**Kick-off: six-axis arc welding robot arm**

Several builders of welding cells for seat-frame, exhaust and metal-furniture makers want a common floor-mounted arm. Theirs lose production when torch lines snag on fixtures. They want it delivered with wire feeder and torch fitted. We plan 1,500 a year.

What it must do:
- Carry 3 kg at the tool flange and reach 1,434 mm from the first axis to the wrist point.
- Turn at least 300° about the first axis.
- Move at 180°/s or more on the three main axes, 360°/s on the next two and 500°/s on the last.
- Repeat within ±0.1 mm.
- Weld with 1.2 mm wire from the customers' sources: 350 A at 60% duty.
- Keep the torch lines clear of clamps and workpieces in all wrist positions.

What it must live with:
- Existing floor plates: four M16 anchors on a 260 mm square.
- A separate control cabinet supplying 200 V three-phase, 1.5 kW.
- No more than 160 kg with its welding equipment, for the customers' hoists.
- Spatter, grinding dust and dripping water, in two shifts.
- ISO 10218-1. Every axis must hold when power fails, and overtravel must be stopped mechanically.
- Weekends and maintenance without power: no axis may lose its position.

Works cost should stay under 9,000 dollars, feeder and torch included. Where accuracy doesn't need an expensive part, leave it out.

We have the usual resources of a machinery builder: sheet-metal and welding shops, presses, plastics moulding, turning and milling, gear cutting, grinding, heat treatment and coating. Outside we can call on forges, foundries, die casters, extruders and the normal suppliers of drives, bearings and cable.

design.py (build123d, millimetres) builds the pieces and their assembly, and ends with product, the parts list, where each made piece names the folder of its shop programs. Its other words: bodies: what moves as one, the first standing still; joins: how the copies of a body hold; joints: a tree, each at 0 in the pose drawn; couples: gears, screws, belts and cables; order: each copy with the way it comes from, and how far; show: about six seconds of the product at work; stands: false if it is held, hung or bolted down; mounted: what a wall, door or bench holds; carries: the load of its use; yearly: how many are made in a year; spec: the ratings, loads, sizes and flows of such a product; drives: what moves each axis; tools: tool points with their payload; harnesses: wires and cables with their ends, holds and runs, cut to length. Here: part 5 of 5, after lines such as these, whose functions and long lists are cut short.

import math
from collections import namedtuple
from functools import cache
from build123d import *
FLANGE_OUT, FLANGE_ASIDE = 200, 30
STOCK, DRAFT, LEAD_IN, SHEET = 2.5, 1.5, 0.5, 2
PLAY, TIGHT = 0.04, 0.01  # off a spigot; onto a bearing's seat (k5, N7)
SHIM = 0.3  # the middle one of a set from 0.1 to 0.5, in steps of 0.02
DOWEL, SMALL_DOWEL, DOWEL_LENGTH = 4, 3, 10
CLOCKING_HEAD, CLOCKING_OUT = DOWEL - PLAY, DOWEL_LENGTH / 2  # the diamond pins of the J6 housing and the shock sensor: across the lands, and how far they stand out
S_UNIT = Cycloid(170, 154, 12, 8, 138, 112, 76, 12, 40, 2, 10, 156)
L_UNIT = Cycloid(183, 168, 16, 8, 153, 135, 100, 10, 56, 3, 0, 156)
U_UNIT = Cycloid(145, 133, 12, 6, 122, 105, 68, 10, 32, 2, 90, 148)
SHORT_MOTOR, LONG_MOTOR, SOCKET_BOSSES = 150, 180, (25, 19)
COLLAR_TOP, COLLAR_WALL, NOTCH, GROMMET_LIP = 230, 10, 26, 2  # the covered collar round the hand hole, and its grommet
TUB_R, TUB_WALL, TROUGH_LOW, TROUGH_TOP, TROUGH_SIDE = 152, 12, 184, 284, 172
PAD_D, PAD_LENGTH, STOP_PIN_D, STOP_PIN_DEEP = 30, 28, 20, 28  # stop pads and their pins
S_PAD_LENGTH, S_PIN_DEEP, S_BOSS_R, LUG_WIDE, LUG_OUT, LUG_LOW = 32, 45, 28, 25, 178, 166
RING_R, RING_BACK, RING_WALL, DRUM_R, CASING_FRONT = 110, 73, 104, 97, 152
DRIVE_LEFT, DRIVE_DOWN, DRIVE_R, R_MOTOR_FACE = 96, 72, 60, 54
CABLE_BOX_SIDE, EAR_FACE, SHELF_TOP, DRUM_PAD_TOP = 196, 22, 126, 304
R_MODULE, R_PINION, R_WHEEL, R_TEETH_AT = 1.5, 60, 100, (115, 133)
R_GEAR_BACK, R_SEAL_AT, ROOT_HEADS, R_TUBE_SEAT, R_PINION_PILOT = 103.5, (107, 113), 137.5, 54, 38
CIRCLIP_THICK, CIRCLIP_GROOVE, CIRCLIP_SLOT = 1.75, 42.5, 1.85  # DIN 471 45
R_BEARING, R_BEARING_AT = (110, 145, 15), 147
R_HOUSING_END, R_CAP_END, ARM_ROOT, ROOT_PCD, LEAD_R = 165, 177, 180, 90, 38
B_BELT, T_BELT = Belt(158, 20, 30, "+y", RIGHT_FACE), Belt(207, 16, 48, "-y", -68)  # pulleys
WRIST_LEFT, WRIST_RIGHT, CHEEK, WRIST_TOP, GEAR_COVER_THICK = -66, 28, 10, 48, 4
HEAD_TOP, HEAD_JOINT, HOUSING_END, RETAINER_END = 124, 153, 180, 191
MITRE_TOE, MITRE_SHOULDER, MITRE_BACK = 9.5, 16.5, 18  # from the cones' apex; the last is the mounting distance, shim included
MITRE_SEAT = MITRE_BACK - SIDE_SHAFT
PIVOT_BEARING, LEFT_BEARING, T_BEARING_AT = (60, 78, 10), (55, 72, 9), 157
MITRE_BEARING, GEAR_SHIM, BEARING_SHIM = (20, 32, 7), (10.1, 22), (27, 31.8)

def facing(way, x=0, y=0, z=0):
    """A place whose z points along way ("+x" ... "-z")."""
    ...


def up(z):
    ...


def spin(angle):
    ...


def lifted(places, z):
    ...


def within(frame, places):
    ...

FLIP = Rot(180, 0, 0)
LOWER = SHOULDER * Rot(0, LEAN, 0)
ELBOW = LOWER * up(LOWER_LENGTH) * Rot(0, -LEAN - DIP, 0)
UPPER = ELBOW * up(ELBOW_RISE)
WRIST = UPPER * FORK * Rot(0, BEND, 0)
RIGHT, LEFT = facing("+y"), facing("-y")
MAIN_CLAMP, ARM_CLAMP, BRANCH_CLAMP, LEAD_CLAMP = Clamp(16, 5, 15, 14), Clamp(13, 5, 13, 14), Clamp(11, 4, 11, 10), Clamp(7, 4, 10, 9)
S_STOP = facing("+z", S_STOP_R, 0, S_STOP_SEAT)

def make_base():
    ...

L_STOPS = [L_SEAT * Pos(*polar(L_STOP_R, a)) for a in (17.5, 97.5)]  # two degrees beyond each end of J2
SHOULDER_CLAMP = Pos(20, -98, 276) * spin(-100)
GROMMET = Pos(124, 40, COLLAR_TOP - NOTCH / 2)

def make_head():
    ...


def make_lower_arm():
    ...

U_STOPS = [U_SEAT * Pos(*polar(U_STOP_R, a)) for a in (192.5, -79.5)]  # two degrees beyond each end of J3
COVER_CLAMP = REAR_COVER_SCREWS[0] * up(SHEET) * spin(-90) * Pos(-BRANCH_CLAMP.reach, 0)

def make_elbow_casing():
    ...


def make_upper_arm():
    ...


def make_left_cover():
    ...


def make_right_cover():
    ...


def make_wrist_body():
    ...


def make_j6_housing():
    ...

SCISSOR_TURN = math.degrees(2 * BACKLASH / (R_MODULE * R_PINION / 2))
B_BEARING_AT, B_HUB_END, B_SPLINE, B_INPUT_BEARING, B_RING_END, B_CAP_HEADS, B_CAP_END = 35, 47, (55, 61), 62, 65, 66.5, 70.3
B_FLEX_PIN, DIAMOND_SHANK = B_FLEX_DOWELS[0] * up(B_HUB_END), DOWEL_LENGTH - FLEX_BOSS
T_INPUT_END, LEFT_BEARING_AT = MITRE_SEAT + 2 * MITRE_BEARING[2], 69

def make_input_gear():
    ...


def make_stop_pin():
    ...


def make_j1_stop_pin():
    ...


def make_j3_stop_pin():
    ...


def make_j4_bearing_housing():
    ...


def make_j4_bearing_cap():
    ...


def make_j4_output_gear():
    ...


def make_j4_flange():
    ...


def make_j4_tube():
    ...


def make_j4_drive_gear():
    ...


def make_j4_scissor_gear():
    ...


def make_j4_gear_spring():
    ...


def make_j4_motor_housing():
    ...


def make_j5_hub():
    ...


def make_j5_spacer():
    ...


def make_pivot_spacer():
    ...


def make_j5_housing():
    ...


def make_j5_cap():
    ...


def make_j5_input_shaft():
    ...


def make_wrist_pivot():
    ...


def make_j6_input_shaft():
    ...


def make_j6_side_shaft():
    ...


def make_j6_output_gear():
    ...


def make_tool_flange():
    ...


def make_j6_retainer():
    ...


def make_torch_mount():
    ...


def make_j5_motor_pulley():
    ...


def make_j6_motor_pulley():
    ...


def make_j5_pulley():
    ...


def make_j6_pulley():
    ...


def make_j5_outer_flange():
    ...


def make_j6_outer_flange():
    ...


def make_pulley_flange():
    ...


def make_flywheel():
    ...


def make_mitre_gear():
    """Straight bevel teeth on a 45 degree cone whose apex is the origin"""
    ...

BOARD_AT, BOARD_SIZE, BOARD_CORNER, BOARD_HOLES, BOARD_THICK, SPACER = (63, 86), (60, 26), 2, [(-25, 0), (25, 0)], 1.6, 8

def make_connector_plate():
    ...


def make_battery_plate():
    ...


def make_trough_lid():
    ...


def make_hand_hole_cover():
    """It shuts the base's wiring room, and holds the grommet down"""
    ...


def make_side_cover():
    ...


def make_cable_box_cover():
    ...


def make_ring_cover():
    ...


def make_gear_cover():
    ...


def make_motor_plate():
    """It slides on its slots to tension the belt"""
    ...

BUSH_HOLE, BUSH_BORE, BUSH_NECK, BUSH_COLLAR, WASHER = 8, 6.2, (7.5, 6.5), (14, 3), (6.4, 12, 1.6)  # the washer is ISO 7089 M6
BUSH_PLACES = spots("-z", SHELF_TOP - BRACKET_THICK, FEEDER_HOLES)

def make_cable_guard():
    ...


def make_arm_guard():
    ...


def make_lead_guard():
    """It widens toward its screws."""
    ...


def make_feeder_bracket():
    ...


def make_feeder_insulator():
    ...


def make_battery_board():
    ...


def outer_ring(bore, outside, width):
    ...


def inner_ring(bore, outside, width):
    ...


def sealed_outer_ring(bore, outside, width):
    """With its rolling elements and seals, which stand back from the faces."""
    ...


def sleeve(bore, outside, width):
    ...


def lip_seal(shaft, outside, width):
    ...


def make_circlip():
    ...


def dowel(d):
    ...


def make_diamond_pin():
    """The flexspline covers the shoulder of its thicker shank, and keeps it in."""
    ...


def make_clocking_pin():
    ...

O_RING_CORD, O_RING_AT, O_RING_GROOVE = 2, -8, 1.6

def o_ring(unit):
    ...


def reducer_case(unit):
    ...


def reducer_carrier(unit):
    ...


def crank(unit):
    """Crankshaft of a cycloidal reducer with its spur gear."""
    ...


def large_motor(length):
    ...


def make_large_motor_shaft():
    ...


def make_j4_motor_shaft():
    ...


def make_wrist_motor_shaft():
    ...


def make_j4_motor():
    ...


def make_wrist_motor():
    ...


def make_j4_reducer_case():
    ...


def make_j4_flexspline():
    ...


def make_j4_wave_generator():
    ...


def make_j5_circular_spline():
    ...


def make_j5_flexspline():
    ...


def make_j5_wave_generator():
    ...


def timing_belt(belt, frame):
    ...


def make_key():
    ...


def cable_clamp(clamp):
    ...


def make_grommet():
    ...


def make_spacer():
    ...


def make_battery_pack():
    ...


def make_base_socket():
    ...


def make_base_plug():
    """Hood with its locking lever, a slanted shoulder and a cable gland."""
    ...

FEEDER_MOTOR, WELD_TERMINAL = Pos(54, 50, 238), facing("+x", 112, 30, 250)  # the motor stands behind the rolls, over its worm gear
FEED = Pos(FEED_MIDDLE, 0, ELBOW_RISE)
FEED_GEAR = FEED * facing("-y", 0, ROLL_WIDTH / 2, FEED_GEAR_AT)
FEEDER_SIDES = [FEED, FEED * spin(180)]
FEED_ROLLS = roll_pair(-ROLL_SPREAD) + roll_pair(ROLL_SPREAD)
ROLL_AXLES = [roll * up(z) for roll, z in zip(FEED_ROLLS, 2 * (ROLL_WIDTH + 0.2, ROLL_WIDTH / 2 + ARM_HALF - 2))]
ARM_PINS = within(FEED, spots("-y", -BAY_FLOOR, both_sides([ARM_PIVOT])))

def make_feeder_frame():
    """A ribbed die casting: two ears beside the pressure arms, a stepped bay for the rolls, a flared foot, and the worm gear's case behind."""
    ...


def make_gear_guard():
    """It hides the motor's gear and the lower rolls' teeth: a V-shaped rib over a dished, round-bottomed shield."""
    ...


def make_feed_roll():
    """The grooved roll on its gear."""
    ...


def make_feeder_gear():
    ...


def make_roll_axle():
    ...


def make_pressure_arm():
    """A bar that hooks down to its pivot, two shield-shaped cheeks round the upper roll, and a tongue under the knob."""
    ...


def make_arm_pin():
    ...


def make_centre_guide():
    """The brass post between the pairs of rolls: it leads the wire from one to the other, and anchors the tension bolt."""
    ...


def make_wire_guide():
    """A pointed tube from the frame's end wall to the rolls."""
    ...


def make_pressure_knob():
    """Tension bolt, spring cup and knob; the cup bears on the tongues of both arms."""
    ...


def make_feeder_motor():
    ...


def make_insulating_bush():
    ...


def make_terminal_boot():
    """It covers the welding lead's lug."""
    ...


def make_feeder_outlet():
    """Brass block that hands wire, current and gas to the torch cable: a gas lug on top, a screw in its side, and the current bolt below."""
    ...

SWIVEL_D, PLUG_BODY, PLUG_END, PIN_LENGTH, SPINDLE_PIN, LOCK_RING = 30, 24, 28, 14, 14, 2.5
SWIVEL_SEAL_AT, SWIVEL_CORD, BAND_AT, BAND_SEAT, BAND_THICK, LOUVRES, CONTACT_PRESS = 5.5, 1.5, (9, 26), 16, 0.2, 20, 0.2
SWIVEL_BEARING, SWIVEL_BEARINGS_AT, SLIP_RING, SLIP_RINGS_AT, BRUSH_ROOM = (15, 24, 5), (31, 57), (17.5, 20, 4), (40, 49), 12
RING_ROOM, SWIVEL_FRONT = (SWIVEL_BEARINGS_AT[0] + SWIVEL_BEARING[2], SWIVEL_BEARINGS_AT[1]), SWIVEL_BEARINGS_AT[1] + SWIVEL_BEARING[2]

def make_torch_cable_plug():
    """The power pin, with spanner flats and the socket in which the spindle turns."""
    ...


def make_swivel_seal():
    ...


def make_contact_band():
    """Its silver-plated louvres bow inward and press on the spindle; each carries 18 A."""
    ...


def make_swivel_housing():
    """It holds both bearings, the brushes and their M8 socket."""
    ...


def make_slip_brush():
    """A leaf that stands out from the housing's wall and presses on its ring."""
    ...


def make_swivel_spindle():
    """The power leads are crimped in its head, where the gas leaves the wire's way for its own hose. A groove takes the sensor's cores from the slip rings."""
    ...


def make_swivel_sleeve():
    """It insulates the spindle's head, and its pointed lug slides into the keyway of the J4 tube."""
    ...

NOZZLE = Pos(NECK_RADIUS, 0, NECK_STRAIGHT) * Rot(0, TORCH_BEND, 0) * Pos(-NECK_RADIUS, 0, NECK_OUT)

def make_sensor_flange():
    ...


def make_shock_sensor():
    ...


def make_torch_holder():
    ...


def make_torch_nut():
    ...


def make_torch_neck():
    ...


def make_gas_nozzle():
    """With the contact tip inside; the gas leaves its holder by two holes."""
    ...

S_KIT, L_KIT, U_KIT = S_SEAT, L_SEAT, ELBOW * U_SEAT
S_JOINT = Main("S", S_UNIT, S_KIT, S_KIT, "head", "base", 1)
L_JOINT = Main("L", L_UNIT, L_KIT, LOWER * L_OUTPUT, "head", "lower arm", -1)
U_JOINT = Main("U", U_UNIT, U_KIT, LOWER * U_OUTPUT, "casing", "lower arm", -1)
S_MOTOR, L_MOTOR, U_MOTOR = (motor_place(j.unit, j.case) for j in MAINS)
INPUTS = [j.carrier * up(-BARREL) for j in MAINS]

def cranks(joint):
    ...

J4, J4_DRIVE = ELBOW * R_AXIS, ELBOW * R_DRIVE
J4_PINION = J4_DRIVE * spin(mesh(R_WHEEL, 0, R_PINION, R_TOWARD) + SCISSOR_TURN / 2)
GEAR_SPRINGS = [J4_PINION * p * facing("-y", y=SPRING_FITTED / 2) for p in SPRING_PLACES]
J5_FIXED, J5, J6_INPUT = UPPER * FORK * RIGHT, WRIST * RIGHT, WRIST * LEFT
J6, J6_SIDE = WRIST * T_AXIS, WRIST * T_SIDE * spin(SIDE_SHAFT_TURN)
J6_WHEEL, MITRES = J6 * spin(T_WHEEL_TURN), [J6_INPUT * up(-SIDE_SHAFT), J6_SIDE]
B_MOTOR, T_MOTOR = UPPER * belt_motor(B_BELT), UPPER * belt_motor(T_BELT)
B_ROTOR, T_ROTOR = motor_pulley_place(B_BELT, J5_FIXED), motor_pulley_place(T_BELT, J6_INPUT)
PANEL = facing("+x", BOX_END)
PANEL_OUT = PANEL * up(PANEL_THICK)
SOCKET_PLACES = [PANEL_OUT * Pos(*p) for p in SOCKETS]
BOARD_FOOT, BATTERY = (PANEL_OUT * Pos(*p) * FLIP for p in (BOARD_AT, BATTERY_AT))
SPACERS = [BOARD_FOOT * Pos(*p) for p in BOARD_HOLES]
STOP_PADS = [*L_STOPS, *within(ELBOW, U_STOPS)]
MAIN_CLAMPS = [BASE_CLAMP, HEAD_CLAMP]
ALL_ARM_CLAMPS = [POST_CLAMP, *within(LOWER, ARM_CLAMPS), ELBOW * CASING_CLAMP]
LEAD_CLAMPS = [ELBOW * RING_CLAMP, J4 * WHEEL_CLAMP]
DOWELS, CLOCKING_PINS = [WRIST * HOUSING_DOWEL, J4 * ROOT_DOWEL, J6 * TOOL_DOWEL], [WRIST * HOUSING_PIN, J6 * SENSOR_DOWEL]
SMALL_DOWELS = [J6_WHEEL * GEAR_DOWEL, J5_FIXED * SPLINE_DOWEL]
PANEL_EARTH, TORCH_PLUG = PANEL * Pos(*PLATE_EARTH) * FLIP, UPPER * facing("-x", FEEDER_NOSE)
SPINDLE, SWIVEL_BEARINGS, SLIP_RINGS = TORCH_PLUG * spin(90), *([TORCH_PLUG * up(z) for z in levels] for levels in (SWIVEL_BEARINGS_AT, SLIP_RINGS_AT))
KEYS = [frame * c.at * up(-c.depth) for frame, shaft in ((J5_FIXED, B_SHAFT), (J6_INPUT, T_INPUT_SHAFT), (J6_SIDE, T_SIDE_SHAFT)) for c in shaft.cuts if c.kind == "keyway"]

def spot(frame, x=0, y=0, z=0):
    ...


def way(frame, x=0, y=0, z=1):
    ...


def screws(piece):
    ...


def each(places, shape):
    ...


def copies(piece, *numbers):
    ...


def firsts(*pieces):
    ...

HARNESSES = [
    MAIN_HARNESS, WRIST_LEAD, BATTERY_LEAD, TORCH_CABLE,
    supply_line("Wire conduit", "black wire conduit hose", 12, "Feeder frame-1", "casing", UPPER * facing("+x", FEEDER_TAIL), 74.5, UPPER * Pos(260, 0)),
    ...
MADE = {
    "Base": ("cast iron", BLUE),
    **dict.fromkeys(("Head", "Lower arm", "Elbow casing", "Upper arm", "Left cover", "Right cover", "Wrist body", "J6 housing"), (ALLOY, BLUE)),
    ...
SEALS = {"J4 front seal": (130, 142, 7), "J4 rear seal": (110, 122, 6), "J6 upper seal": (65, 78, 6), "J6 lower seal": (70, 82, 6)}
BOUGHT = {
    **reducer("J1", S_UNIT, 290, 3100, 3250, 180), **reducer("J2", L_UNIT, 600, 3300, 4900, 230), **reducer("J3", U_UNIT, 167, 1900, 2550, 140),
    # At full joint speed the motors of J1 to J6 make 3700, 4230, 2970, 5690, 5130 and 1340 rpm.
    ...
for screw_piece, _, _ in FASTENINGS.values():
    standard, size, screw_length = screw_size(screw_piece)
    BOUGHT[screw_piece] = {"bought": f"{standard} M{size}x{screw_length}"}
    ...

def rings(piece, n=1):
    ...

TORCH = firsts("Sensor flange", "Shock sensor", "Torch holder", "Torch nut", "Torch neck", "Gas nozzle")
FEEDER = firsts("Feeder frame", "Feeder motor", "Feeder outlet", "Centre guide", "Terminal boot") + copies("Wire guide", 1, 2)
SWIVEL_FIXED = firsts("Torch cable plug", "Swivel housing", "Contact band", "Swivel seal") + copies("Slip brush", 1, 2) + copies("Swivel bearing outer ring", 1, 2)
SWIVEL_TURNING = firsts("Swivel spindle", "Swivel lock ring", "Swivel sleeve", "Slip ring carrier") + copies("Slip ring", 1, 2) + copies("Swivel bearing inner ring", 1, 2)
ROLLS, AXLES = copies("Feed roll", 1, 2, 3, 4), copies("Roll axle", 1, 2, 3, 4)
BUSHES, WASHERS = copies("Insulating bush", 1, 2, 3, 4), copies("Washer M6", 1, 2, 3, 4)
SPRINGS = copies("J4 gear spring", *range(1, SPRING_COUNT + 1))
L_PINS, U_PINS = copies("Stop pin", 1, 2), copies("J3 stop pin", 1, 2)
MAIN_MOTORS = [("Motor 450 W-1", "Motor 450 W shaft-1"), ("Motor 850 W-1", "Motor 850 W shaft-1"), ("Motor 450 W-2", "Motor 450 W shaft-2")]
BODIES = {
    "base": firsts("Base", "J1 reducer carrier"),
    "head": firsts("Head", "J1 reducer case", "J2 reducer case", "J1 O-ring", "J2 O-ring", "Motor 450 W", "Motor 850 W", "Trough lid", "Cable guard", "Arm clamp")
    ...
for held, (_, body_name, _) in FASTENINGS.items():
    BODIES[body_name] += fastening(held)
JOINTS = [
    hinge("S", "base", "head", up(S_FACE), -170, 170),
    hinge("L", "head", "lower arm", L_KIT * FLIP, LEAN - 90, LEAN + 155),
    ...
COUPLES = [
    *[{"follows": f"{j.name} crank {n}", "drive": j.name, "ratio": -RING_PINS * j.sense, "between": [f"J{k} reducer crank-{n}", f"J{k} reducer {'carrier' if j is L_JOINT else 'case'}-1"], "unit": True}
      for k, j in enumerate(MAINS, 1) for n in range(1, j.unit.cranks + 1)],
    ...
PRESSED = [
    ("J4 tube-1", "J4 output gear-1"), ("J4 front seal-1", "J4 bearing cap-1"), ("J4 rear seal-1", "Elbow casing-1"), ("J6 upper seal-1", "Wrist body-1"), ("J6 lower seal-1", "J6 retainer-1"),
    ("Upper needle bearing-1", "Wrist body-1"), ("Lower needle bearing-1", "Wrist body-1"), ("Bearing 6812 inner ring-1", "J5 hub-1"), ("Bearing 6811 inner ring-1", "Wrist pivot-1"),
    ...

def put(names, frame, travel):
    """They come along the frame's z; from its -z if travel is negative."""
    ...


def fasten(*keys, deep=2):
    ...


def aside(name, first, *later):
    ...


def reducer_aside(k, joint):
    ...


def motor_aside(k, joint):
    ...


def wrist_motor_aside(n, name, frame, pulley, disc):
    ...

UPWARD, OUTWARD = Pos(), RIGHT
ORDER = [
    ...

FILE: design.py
    aside("J4 spindle", ["J4 output gear-1"], put("J4 tube", J4, -30), put("J4 bearing housing", J4, 30), put(rings("J4 bearing"), J4, 30), put("@J4 cap", J4, 20), *fasten("R cap"),
          put("J4 flange", J4, 30), *fasten("R flange"), put("Dowel-2", J4, 15)),
    aside("J4 motor", firsts("J4 motor", "J4 motor shaft"), put("J4 wave generator", J4, 20), *fasten("R generator")),
    aside("J4 pinion", ["J4 drive gear-1"], put(SPRINGS, J4, 20), put("J4 scissor gear", J4, 20), put("Circlip", J4, 10)),
    aside("J4 drive", ["J4 motor housing-1"], put(["J4 reducer case", "J4 flexspline"], J4, 40), *fasten("R reducer"), put("@J4 pinion", J4, 15), *fasten("R gear", deep=16),
          put("@J4 motor", J4, -45), *fasten("R motor")),
    reducer_aside(3, U_JOINT), motor_aside(3, U_JOINT),
    aside("elbow", ["Elbow casing-1"], put("J4 rear seal", J4, 60), put("@J4 spindle", J4, 100), *fasten("R housing"), put("@J4 drive", J4, -320), *fasten("R drive", "R grease"),
          put("@J3 reducer", OUTWARD, 170), *fasten("U case"), put(copies("Stop pad", 3, 4), OUTWARD, 140), put(U_PINS, OUTWARD, 170),
          put("@J3 motor", OUTWARD, -230), *fasten("U motor", "U grease"),
          put("Arm clamp-4", OUTWARD, 60), put("Lead clamp-1", J4, -50)),
    put("@elbow", OUTWARD, -220), *fasten("U carrier"),

    aside("side shaft", ["J6 side shaft-1"], put("Lower thrust washer", J6, -140)),
    aside("J6 wheel", ["J6 output gear-1"], put("Small dowel", J6, 10)),
    aside("J6 retainer", ["J6 retainer-1"], put("J6 lower seal", J6, 15)),
    aside("wrist", ["Wrist body-1"], put("Upper needle bearing", J6, -90), put(["Lower needle bearing", "J6 upper seal", "Dowel-1", "Clocking pin-1"], J6, 40), put("@side shaft", J6, 160),
          put("Upper thrust washer", J6, -75), put("Gear shim-2", J6, -75), {"put": ["Key-5"], "path": [way(J6_SIDE, 4, 0, 0), way(J6_SIDE, z=-75)]}, put("Mitre gear-2", J6, -75), *fasten("side mitre"),
          put("Gear cover", J6, -15), *fasten("gear cover", "mitre grease"), put("@J6 wheel", J6, 35), put("J6 housing", J6, 30), *fasten("T housing", "T grease", "T outlet"),
          put(rings("Bearing 71812", 1), J6, 35), put(rings("Bearing 71812", 2), J6, 25), put("@J6 retainer", J6, 15), *fasten("retainer"), put("Tool flange", J6, 30), *fasten("flange")),
    aside("J6 input", ["Wrist pivot-1"], put(rings("Bearing 6811"), LEFT, -25), put("Pivot spacer", LEFT, -15), put("Bearing shim", LEFT, -25),
          put(rings("Bearing 6804", 2), LEFT, -25), put(rings("Bearing 6804", 1), LEFT, -20), put("J6 input shaft", LEFT, -35), put("Gear shim-1", LEFT, -15),
          {"put": ["Key-3"], "from": way(J6_INPUT, 1, 0, 0), "travel": 40}, {"put": ["Key-4"], "path": [way(J6_INPUT, 4, 0, 0), way(J6_INPUT, z=20)]},
          put("Mitre gear-1", LEFT, -20), *fasten("input mitre")),
    aside("J5 hub", ["J5 hub-1"], put(rings("Bearing 6812"), RIGHT, -25), put("J5 spacer", RIGHT, -15), put("Diamond pin", RIGHT, 15)),
    aside("J5 shaft", ["J5 input shaft-1"], {"put": copies("Key", 1, 2), "from": way(J5_FIXED, 1, 0, 0), "travel": 15}, put("J5 wave generator", RIGHT, 30),
          put(rings("Bearing 6902"), RIGHT, 20), put(rings("Bearing 688"), RIGHT, -10)),
    aside("J5 housing", ["J5 housing-1"], put("Small dowel-2", RIGHT, 20), put("J5 circular spline", RIGHT, 15)),
    wrist_motor_aside(1, "B", B_MOTOR, "J5 motor pulley", "Pulley flange"), wrist_motor_aside(2, "T", T_MOTOR, "J6 motor pulley", "Flywheel"),
    aside("upper arm", ["Upper arm-1"], put("@wrist", J6, 135), put("@J5 hub", RIGHT, 45), *fasten("B hub"), put("@J5 housing", RIGHT, 25), *fasten("B housing"),
          put("J5 flexspline", RIGHT, 25), *fasten("B flexspline", deep=18), put("@J5 shaft", RIGHT, 35), put("J5 cap", RIGHT, 20), *fasten("B cap"),
          put("J5 pulley", RIGHT, 15), *fasten("B grease"),
          put("@J6 input", LEFT, 40), *fasten("pivot"), put("J6 pulley", LEFT, 20),
          put("@B motor", RIGHT, 130), put("J5 belt", RIGHT, 15), put("J5 outer flange", RIGHT, 15), *fasten("B pulley", "B plate"),
          put("@T motor", LEFT, 130), put("J6 belt", LEFT, 15), put("J6 outer flange", LEFT, 15), *fasten("T pulley", "T plate")),
    put("@upper arm", J4, 20), *fasten("root"), put("Lead clamp-2", J4, -50), *fasten("wheel clamp", "ring clamp"),

    {"put": ["Ring cover-1"], "path": [way(ELBOW, 20, 0, 0), way(ELBOW, 0, 200, 150)]}, *fasten("ring cover"), put("Lead guard", LEFT, 100), *fasten("lead guard"),
    {"put": ["Branch clamp-1"], "path": [way(ELBOW, 10, 0, 0), way(ELBOW, 0, 0, 240)]},
    *[aside(f"pressure arm {n}", [f"Pressure arm-{n}", f"Feed roll-{2 * n}", f"Roll axle-{2 * n}"]) for n in (1, 2)],
    aside("feeder", [*FEEDER, *ROLLS[::2], *AXLES[::2], "Feeder gear-1"], put("@pressure arm 1", ELBOW, 60), put("@pressure arm 2", ELBOW, 60), put(copies("Arm pin", 1, 2), LEFT, 50),
          put("Pressure knob", ELBOW, 30), put("Gear guard", ELBOW, 110), *fasten("gear guard"),
          put("Feeder insulator", ELBOW, -15), put("Feeder bracket", ELBOW, -15), put(BUSHES, ELBOW, -120), put(WASHERS, ELBOW, -120), *fasten("feeder")),
    put("@feeder", ELBOW, 300), *fasten("bracket"),
    *fasten("base clamp", "loop clamp", deep=340), *fasten("shoulder clamp", "post clamp", "arm clamps", "casing clamp", "branch clamp", "earth"),
    put("Hand hole cover", UPWARD, 200), *fasten("hand hole cover", deep=200), put("Side cover", RIGHT, 15), *fasten("side cover"),
    aside("panel", ["Connector plate-1"], put(copies("Base socket", 1, 2), PANEL, 25), *fasten("sockets", "plate earth")), put("@panel", PANEL, 30), *fasten("connector plate"),
    aside("battery", ["Battery plate-1"], put(["Spacer-1", "Spacer-2", "Battery pack"], PANEL, -15), *fasten("spacers", "battery"), put("Battery board", PANEL, -20), *fasten("board")),
    put("@battery", PANEL, 60), *fasten("battery plate"), put(copies("Base plug", 1, 2), PANEL, 25),
    put("Trough lid", UPWARD, 15), *fasten("trough lid"), put("Cable guard", LEFT, 170), *fasten("cable guard"), put("Arm guard", RIGHT, 40), *fasten("arm guard"),
    put("Cable box cover", RIGHT, 15), *fasten("box cover"), put("Left cover", LEFT, 30), *fasten("left cover"), put("Right cover", RIGHT, 40), *fasten("right cover"),
    aside("torch mount", ["Torch mount-1"], put("Dowel-3", J6, -15), put("Clocking pin-2", J6, 15)),
    aside("swivel", SWIVEL_FIXED + SWIVEL_TURNING), put("@swivel", J4, 720), put("@torch mount", J6, 15), *fasten("mount"), put(TORCH, J6, 15), *fasten("sensor")]

if __name__ == "__main__":
    large_shaft = make_large_motor_shaft()
    flange_bearings = [J6 * up(T_BEARING_AT), J6 * up(T_BEARING_AT + PIVOT_BEARING[2])]
    input_bearings = [J6_INPUT * up(MITRE_SEAT), J6_INPUT * up(MITRE_SEAT + MITRE_BEARING[2])]
    assembly = Compound(children=[
        Location() * make_base(),  # Base-1
        PANEL * make_connector_plate(),  # Connector plate-1
        *each(SOCKET_PLACES, make_base_socket()),  # Base socket
        *each(SOCKET_PLACES, make_base_plug()),  # Base plug
        PANEL_OUT * make_battery_plate(),  # Battery plate-1
        *each(SPACERS, make_spacer()),  # Spacer
        BOARD_FOOT * up(SPACER) * make_battery_board(),  # Battery board-1
        BATTERY * make_battery_pack(),  # Battery pack-1
        Location() * make_head(),  # Head-1
        up(TROUGH_TOP) * make_trough_lid(),  # Trough lid-1
        up(COLLAR_TOP) * make_hand_hole_cover(),  # Hand hole cover-1
        GROMMET * make_grommet(),  # Grommet-1
        facing("-y", y=TROUGH_SIDE + SHEET) * make_side_cover(),  # Side cover-1
        Location() * make_cable_guard(),  # Cable guard-1
        LOWER * make_lower_arm(),  # Lower arm-1
        LOWER * make_arm_guard(),  # Arm guard-1
        S_KIT * reducer_case(S_UNIT),  # J1 reducer case-1
        S_JOINT.carrier * reducer_carrier(S_UNIT),  # J1 reducer carrier-1
        *each(cranks(S_JOINT), crank(S_UNIT)),  # J1 reducer crank
        S_KIT * up(O_RING_AT) * o_ring(S_UNIT),  # J1 O-ring-1
        L_KIT * reducer_case(L_UNIT),  # J2 reducer case-1
        L_JOINT.carrier * reducer_carrier(L_UNIT),  # J2 reducer carrier-1
        *each(cranks(L_JOINT), crank(L_UNIT)),  # J2 reducer crank
        L_KIT * up(O_RING_AT) * o_ring(L_UNIT),  # J2 O-ring-1
        U_KIT * reducer_case(U_UNIT),  # J3 reducer case-1
        U_JOINT.carrier * reducer_carrier(U_UNIT),  # J3 reducer carrier-1
        *each(cranks(U_JOINT), crank(U_UNIT)),  # J3 reducer crank
        U_KIT * up(O_RING_AT) * o_ring(U_UNIT),  # J3 O-ring-1
        *each((S_MOTOR, U_MOTOR), large_motor(SHORT_MOTOR)),  # Motor 450 W
        *each(INPUTS[::2], large_shaft),  # Motor 450 W shaft
        L_MOTOR * large_motor(LONG_MOTOR),  # Motor 850 W-1
        INPUTS[1] * large_shaft,  # Motor 850 W shaft-1
        *each(INPUTS, make_input_gear()),  # Input gear
        S_STOP * sleeve(STOP_PIN_D, PAD_D, S_PAD_LENGTH),  # J1 stop pad-1
        S_STOP * make_j1_stop_pin(),  # J1 stop pin-1
        *each(STOP_PADS, sleeve(STOP_PIN_D, PAD_D, PAD_LENGTH)),  # Stop pad
        *each(L_STOPS, make_stop_pin()),  # Stop pin
        *each(within(ELBOW, U_STOPS), make_j3_stop_pin()),  # J3 stop pin
        *each(MAIN_CLAMPS, cable_clamp(MAIN_CLAMP)),  # Main clamp
        *each(ALL_ARM_CLAMPS, cable_clamp(ARM_CLAMP)),  # Arm clamp
        *each((ELBOW * COVER_CLAMP, SHOULDER_CLAMP), cable_clamp(BRANCH_CLAMP)),  # Branch clamp
        *each(LEAD_CLAMPS, cable_clamp(LEAD_CLAMP)),  # Lead clamp
        ELBOW * make_elbow_casing(),  # Elbow casing-1
        ELBOW * facing("-y", y=CABLE_BOX_SIDE + SHEET) * make_cable_box_cover(),  # Cable box cover-1
        UPPER * facing("+x", -RING_BACK) * make_ring_cover(),  # Ring cover-1
        ELBOW * make_lead_guard(),  # Lead guard-1
        J4 * make_j4_bearing_housing(),  # J4 bearing housing-1
        J4 * make_j4_bearing_cap(),  # J4 bearing cap-1
        J4 * up(R_BEARING_AT) * sealed_outer_ring(*R_BEARING),  # J4 bearing outer ring-1
        J4 * up(R_BEARING_AT) * inner_ring(*R_BEARING),  # J4 bearing inner ring-1
        J4 * up(R_CAP_END) * FLIP * lip_seal(*SEALS["J4 front seal"]),  # J4 front seal-1
        J4 * up(R_SEAL_AT[0]) * lip_seal(*SEALS["J4 rear seal"]),  # J4 rear seal-1
        J4 * make_j4_output_gear(),  # J4 output gear-1
        J4 * make_j4_flange(),  # J4 flange-1
        J4 * spin(90) * make_j4_tube(),  # J4 tube-1
        J4_PINION * make_j4_drive_gear(),  # J4 drive gear-1
        J4_PINION * spin(-SCISSOR_TURN) * make_j4_scissor_gear(),  # J4 scissor gear-1
        *each(GEAR_SPRINGS, make_j4_gear_spring()),  # J4 gear spring
        J4_PINION * up(R_TEETH_AT[1] + CIRCLIP_SLOT - CIRCLIP_THICK) * make_circlip(),  # Circlip-1
        J4_DRIVE * make_j4_motor_housing(),  # J4 motor housing-1
        J4_DRIVE * make_j4_reducer_case(),  # J4 reducer case-1
        J4_PINION * make_j4_flexspline(),  # J4 flexspline-1
        J4_DRIVE * make_j4_wave_generator(),  # J4 wave generator-1
        J4_DRIVE * up(R_MOTOR_FACE) * make_j4_motor(),  # J4 motor-1
        J4_DRIVE * up(R_MOTOR_FACE) * make_j4_motor_shaft(),  # J4 motor shaft-1
        UPPER * make_upper_arm(),  # Upper arm-1
        UPPER * make_left_cover(),  # Left cover-1
        UPPER * make_right_cover(),  # Right cover-1
        *each((B_MOTOR, T_MOTOR), make_wrist_motor()),  # Wrist motor
        *each((B_ROTOR, T_ROTOR), make_wrist_motor_shaft()),  # Wrist motor shaft
        *each((B_MOTOR, T_MOTOR), make_motor_plate()),  # Motor plate
        B_ROTOR * make_j5_motor_pulley(),  # J5 motor pulley-1
        B_ROTOR * make_pulley_flange(),  # Pulley flange-1
        T_ROTOR * make_j6_motor_pulley(),  # J6 motor pulley-1
        T_ROTOR * make_flywheel(),  # Flywheel-1
        J5_FIXED * timing_belt(B_BELT, J5_FIXED),  # J5 belt-1
        J6_INPUT * timing_belt(T_BELT, J6_INPUT),  # J6 belt-1
        J5_FIXED * make_j5_pulley(),  # J5 pulley-1
        J5_FIXED * make_j5_outer_flange(),  # J5 outer flange-1
        J5_FIXED * make_j5_input_shaft(),  # J5 input shaft-1
        J5_FIXED * make_j5_housing(),  # J5 housing-1
        J5_FIXED * make_j5_cap(),  # J5 cap-1
        J5_FIXED * make_j5_circular_spline(),  # J5 circular spline-1
        J5_FIXED * make_j5_wave_generator(),  # J5 wave generator-1
        J5 * make_j5_flexspline(),  # J5 flexspline-1
        J5 * make_j5_hub(),  # J5 hub-1
        J5 * make_j5_spacer(),  # J5 spacer-1
        J5 * up(41) * outer_ring(8, 16, 5),  # Bearing 688 outer ring-1
        J5 * up(41) * inner_ring(8, 16, 5),  # Bearing 688 inner ring-1
        J5 * up(B_INPUT_BEARING) * sealed_outer_ring(15, 28, 7),  # Bearing 6902 outer ring-1
        J5 * up(B_INPUT_BEARING) * inner_ring(15, 28, 7),  # Bearing 6902 inner ring-1
        J5_FIXED * up(B_BEARING_AT) * sealed_outer_ring(*PIVOT_BEARING),  # Bearing 6812 outer ring-1
        J5_FIXED * up(B_BEARING_AT) * inner_ring(*PIVOT_BEARING),  # Bearing 6812 inner ring-1
        *each(flange_bearings, sealed_outer_ring(*PIVOT_BEARING)),  # Bearing 71812 outer ring
        *each(flange_bearings, inner_ring(*PIVOT_BEARING)),  # Bearing 71812 inner ring
        J6_INPUT * up(LEFT_BEARING_AT) * sealed_outer_ring(*LEFT_BEARING),  # Bearing 6811 outer ring-1
        J6_INPUT * up(LEFT_BEARING_AT) * inner_ring(*LEFT_BEARING),  # Bearing 6811 inner ring-1
        *each(input_bearings, sealed_outer_ring(*MITRE_BEARING)),  # Bearing 6804 outer ring
        *each(input_bearings, inner_ring(*MITRE_BEARING)),  # Bearing 6804 inner ring
        J6_INPUT * up(T_INPUT_END) * sleeve(*BEARING_SHIM, SHIM),  # Bearing shim-1
        J6_INPUT * make_pivot_spacer(),  # Pivot spacer-1
        J6_INPUT * make_wrist_pivot(),  # Wrist pivot-1
        J6_INPUT * make_j6_input_shaft(),  # J6 input shaft-1
        J6_INPUT * make_j6_pulley(),  # J6 pulley-1
        J6_INPUT * make_j6_outer_flange(),  # J6 outer flange-1
        *each(MITRES, make_mitre_gear()),  # Mitre gear
        *each(lifted(MITRES, MITRE_BACK - SHIM), sleeve(*GEAR_SHIM, SHIM)),  # Gear shim
        *each(KEYS, make_key()),  # Key
        WRIST * make_wrist_body(),  # Wrist body-1
        WRIST * up(WRIST_TOP) * make_gear_cover(),  # Gear cover-1
        J6_SIDE * make_j6_side_shaft(),  # J6 side shaft-1
        J6_SIDE * up(19.5) * sleeve(12.02, 24, 13),  # Upper needle bearing-1
        J6_SIDE * up(124) * sleeve(15.02, 28, 13),  # Lower needle bearing-1
        J6_SIDE * up(18.05) * sleeve(12.3, 24, 1.45),  # Upper thrust washer-1
        J6_SIDE * up(137) * sleeve(15.3, 27, 1.45),  # Lower thrust washer-1
        J6_WHEEL * make_j6_output_gear(),  # J6 output gear-1
        J6 * up(131) * lip_seal(*SEALS["J6 upper seal"]),  # J6 upper seal-1
        J6 * up(RETAINER_END) * FLIP * lip_seal(*SEALS["J6 lower seal"]),  # J6 lower seal-1
        WRIST * make_j6_housing(),  # J6 housing-1
        *each(lifted(DOWELS, -DOWEL_LENGTH / 2), dowel(DOWEL)),  # Dowel
        *each(lifted(SMALL_DOWELS, -DOWEL_LENGTH / 2), dowel(SMALL_DOWEL)),  # Small dowel
        J5 * B_FLEX_PIN * up(-DIAMOND_SHANK) * make_diamond_pin(),  # Diamond pin-1
        *each(lifted(CLOCKING_PINS, CLOCKING_OUT - DOWEL_LENGTH), make_clocking_pin()),  # Clocking pin
        J6 * make_j6_retainer(),  # J6 retainer-1
        J6 * make_tool_flange(),  # Tool flange-1
        J6 * make_torch_mount(),  # Torch mount-1
        J6 * make_sensor_flange(),  # Sensor flange-1
        J6 * make_shock_sensor(),  # Shock sensor-1
        J6 * make_torch_holder(),  # Torch holder-1
        J6 * make_torch_nut(),  # Torch nut-1
        J6 * make_torch_neck(),  # Torch neck-1
        J6 * NOZZLE * make_gas_nozzle(),  # Gas nozzle-1
        ELBOW * make_feeder_bracket(),  # Feeder bracket-1
        ELBOW * up(SHELF_TOP) * make_feeder_insulator(),  # Feeder insulator-1
        *each(within(ELBOW, BUSH_PLACES), make_insulating_bush()),  # Insulating bush
        *each(within(ELBOW, lifted(BUSH_PLACES, BUSH_COLLAR[1])), sleeve(*WASHER)),  # Washer M6
        ELBOW * make_feeder_frame(),  # Feeder frame-1
        *each(within(ELBOW, FEED_ROLLS), make_feed_roll()),  # Feed roll
        *each(within(ELBOW, ROLL_AXLES), make_roll_axle()),  # Roll axle
        *each(within(ELBOW, FEEDER_SIDES), make_pressure_arm()),  # Pressure arm
        *each(within(ELBOW, ARM_PINS), make_arm_pin()),  # Arm pin
        *each(within(ELBOW, FEEDER_SIDES), make_wire_guide()),  # Wire guide
        ELBOW * FEED * make_centre_guide(),  # Centre guide-1
        ELBOW * FEED * make_pressure_knob(),  # Pressure knob-1
        ELBOW * FEED * make_gear_guard(),  # Gear guard-1
        ELBOW * FEED_GEAR * make_feeder_gear(),  # Feeder gear-1
        ELBOW * FEEDER_MOTOR * make_feeder_motor(),  # Feeder motor-1
        ELBOW * WELD_TERMINAL * make_terminal_boot(),  # Terminal boot-1
        ELBOW * make_feeder_outlet(),  # Feeder outlet-1
        TORCH_PLUG * make_torch_cable_plug(),  # Torch cable plug-1
        TORCH_PLUG * up(SWIVEL_SEAL_AT) * make_swivel_seal(),  # Swivel seal-1
        TORCH_PLUG * make_contact_band(),  # Contact band-1
        TORCH_PLUG * make_swivel_housing(),  # Swivel housing-1
        *each(SWIVEL_BEARINGS, sealed_outer_ring(*SWIVEL_BEARING)),  # Swivel bearing outer ring
        *each(SWIVEL_BEARINGS, inner_ring(*SWIVEL_BEARING)),  # Swivel bearing inner ring
        *each(SLIP_RINGS, make_slip_brush()),  # Slip brush
        *each(SLIP_RINGS, sleeve(*SLIP_RING)),  # Slip ring
        SPINDLE * up(RING_ROOM[0]) * sleeve(SWIVEL_BEARING[0], SLIP_RING[0], RING_ROOM[1] - RING_ROOM[0]),  # Slip ring carrier-1
        SPINDLE * make_swivel_spindle(),  # Swivel spindle-1
        SPINDLE * up(SWIVEL_BEARINGS_AT[0] - LOCK_RING) * sleeve(SPINDLE_PIN - 2 * TIGHT, SLIP_RING[0], LOCK_RING),  # Swivel lock ring-1
        SPINDLE * make_swivel_sleeve(),  # Swivel sleeve-1
        *screws("Collar screw M4x8"),  # Collar screw M4x8
        *screws("Countersunk screw M3x10"),  # Countersunk screw M3x10
        *screws("Earth screw M4x6"),  # Earth screw M4x6
        *screws("Earth screw M5x10"),  # Earth screw M5x10
        *screws("Grease plug M5x5"),  # Grease plug M5x5
        *screws("Grease plug M6x6"),  # Grease plug M6x6
        *screws("Grease plug M10x8"),  # Grease plug M10x8
        *screws("Screw M3x5"),  # Screw M3x5
        *screws("Screw M3x6"),  # Screw M3x6
        *screws("Screw M3x16"),  # Screw M3x16
        *screws("Screw M4x6"),  # Screw M4x6
        *screws("Screw M4x8"),  # Screw M4x8
        *screws("Screw M4x10"),  # Screw M4x10
        *screws("Screw M4x12"),  # Screw M4x12
        *screws("Screw M4x16"),  # Screw M4x16
        *screws("Screw M4x20"),  # Screw M4x20
        *screws("Screw M5x10"),  # Screw M5x10
        *screws("Screw M5x12"),  # Screw M5x12
        *screws("Screw M5x16"),  # Screw M5x16
        *screws("Screw M5x20"),  # Screw M5x20
        *screws("Screw M5x25"),  # Screw M5x25
        *screws("Screw M5x30"),  # Screw M5x30
        *screws("Screw M6x12"),  # Screw M6x12
        *screws("Screw M6x20"),  # Screw M6x20
        *screws("Screw M6x30"),  # Screw M6x30
        *screws("Screw M6x35"),  # Screw M6x35
        *screws("Screw M6x55"),  # Screw M6x55
        *screws("Screw M8x25"),  # Screw M8x25
        *screws("Screw M8x35"),  # Screw M8x35
        *screws("Screw M10x20"),  # Screw M10x20
        *screws("Screw M10x35"),  # Screw M10x35
        *screws("Screw M12x35"),  # Screw M12x35
    ])

product = {
    "name": "Six-axis arc welding robot, 3 kg, 1434 mm reach",
    "yearly": 1500,
    "pieces": {**{name: {"folder": name.lower().replace(" ", "_"), "material": material, "finish": finish} for name, (material, finish) in MADE.items()}, **BOUGHT},
    "bodies": BODIES,
    "joins": [[a, b, "press"] for a, b in PRESSED] + [["Circlip-1", "J4 drive gear-1", "snap"]],
    "joints": JOINTS,
    "couples": COUPLES,
    # Motors of 2.86, 5.39, 2.86, 0.64, 0.32 and 0.32 N m through their gearing, less its losses, or the reducer's rating where that is lower.
    "drives": [
        {"joint": "S", "by": MAIN_MOTORS[0], "rated": 230, "peak": 690, "speed": 220, "brake": True},
        {"joint": "L", "by": MAIN_MOTORS[1], "rated": 600, "peak": 1330, "speed": 180, "brake": True},
        {"joint": "U", "by": MAIN_MOTORS[2], "rated": 167, "peak": 412, "speed": 220, "brake": True},
        {"joint": "R", "by": firsts("J4 motor", "J4 motor shaft"), "rated": 26, "peak": 56, "speed": 410, "brake": True},
        {"joint": "B", "by": firsts("Wrist motor", "Wrist motor shaft"), "rated": 17, "peak": 39, "speed": 410, "brake": True},
        {"joint": "T", "by": ["Wrist motor-2", "Wrist motor shaft-2"], "rated": 3.7, "peak": 11, "speed": 610, "brake": True, "with": "B"},
        {"joint": "wire feed", "by": firsts("Feeder motor", "Feeder gear"), "rated": 2.5, "peak": 4, "speed": 1050}],  # 140 N on the wire, at up to 20 m a minute
    "tools": [{"on": "Tool flange-1", "at": spot(J6, z=FLANGE_OUT), "payload_kg": 3}],
    "carries": [{"on": ["Tool flange-1"], "newtons": 30}, {"on": ["Head-1"], "newtons": 200}],
    "harnesses": HARNESSES,
    "order": ORDER,
    "show": [{"move": {"S": -35, "L": 75, "U": 62, "R": 25, "B": -118, "T": -110}, "seconds": 1.6},
             {"move": {"S": -25, "L": 88, "U": 58, "R": 15, "B": -104, "T": -110}, "seconds": 0.6},
             {"move": {"S": 25, "L": 88, "U": 58, "R": -15, "B": -104, "T": 110, "wire feed": -1080}, "seconds": 2.6, "steady": True},
             {"move": {"S": 35, "L": 70, "U": 66, "R": -70, "B": -90, "T": 110}, "seconds": 0.7},
             {"move": {"S": 0, "L": 0, "U": 0, "R": 0, "B": 0, "T": 0}, "seconds": 1.5}],
    "stands": False,
    "mounted": ["Base-1"],
    "spec": {"grams": 145000, "volts": 200, "watts": 1500},
}
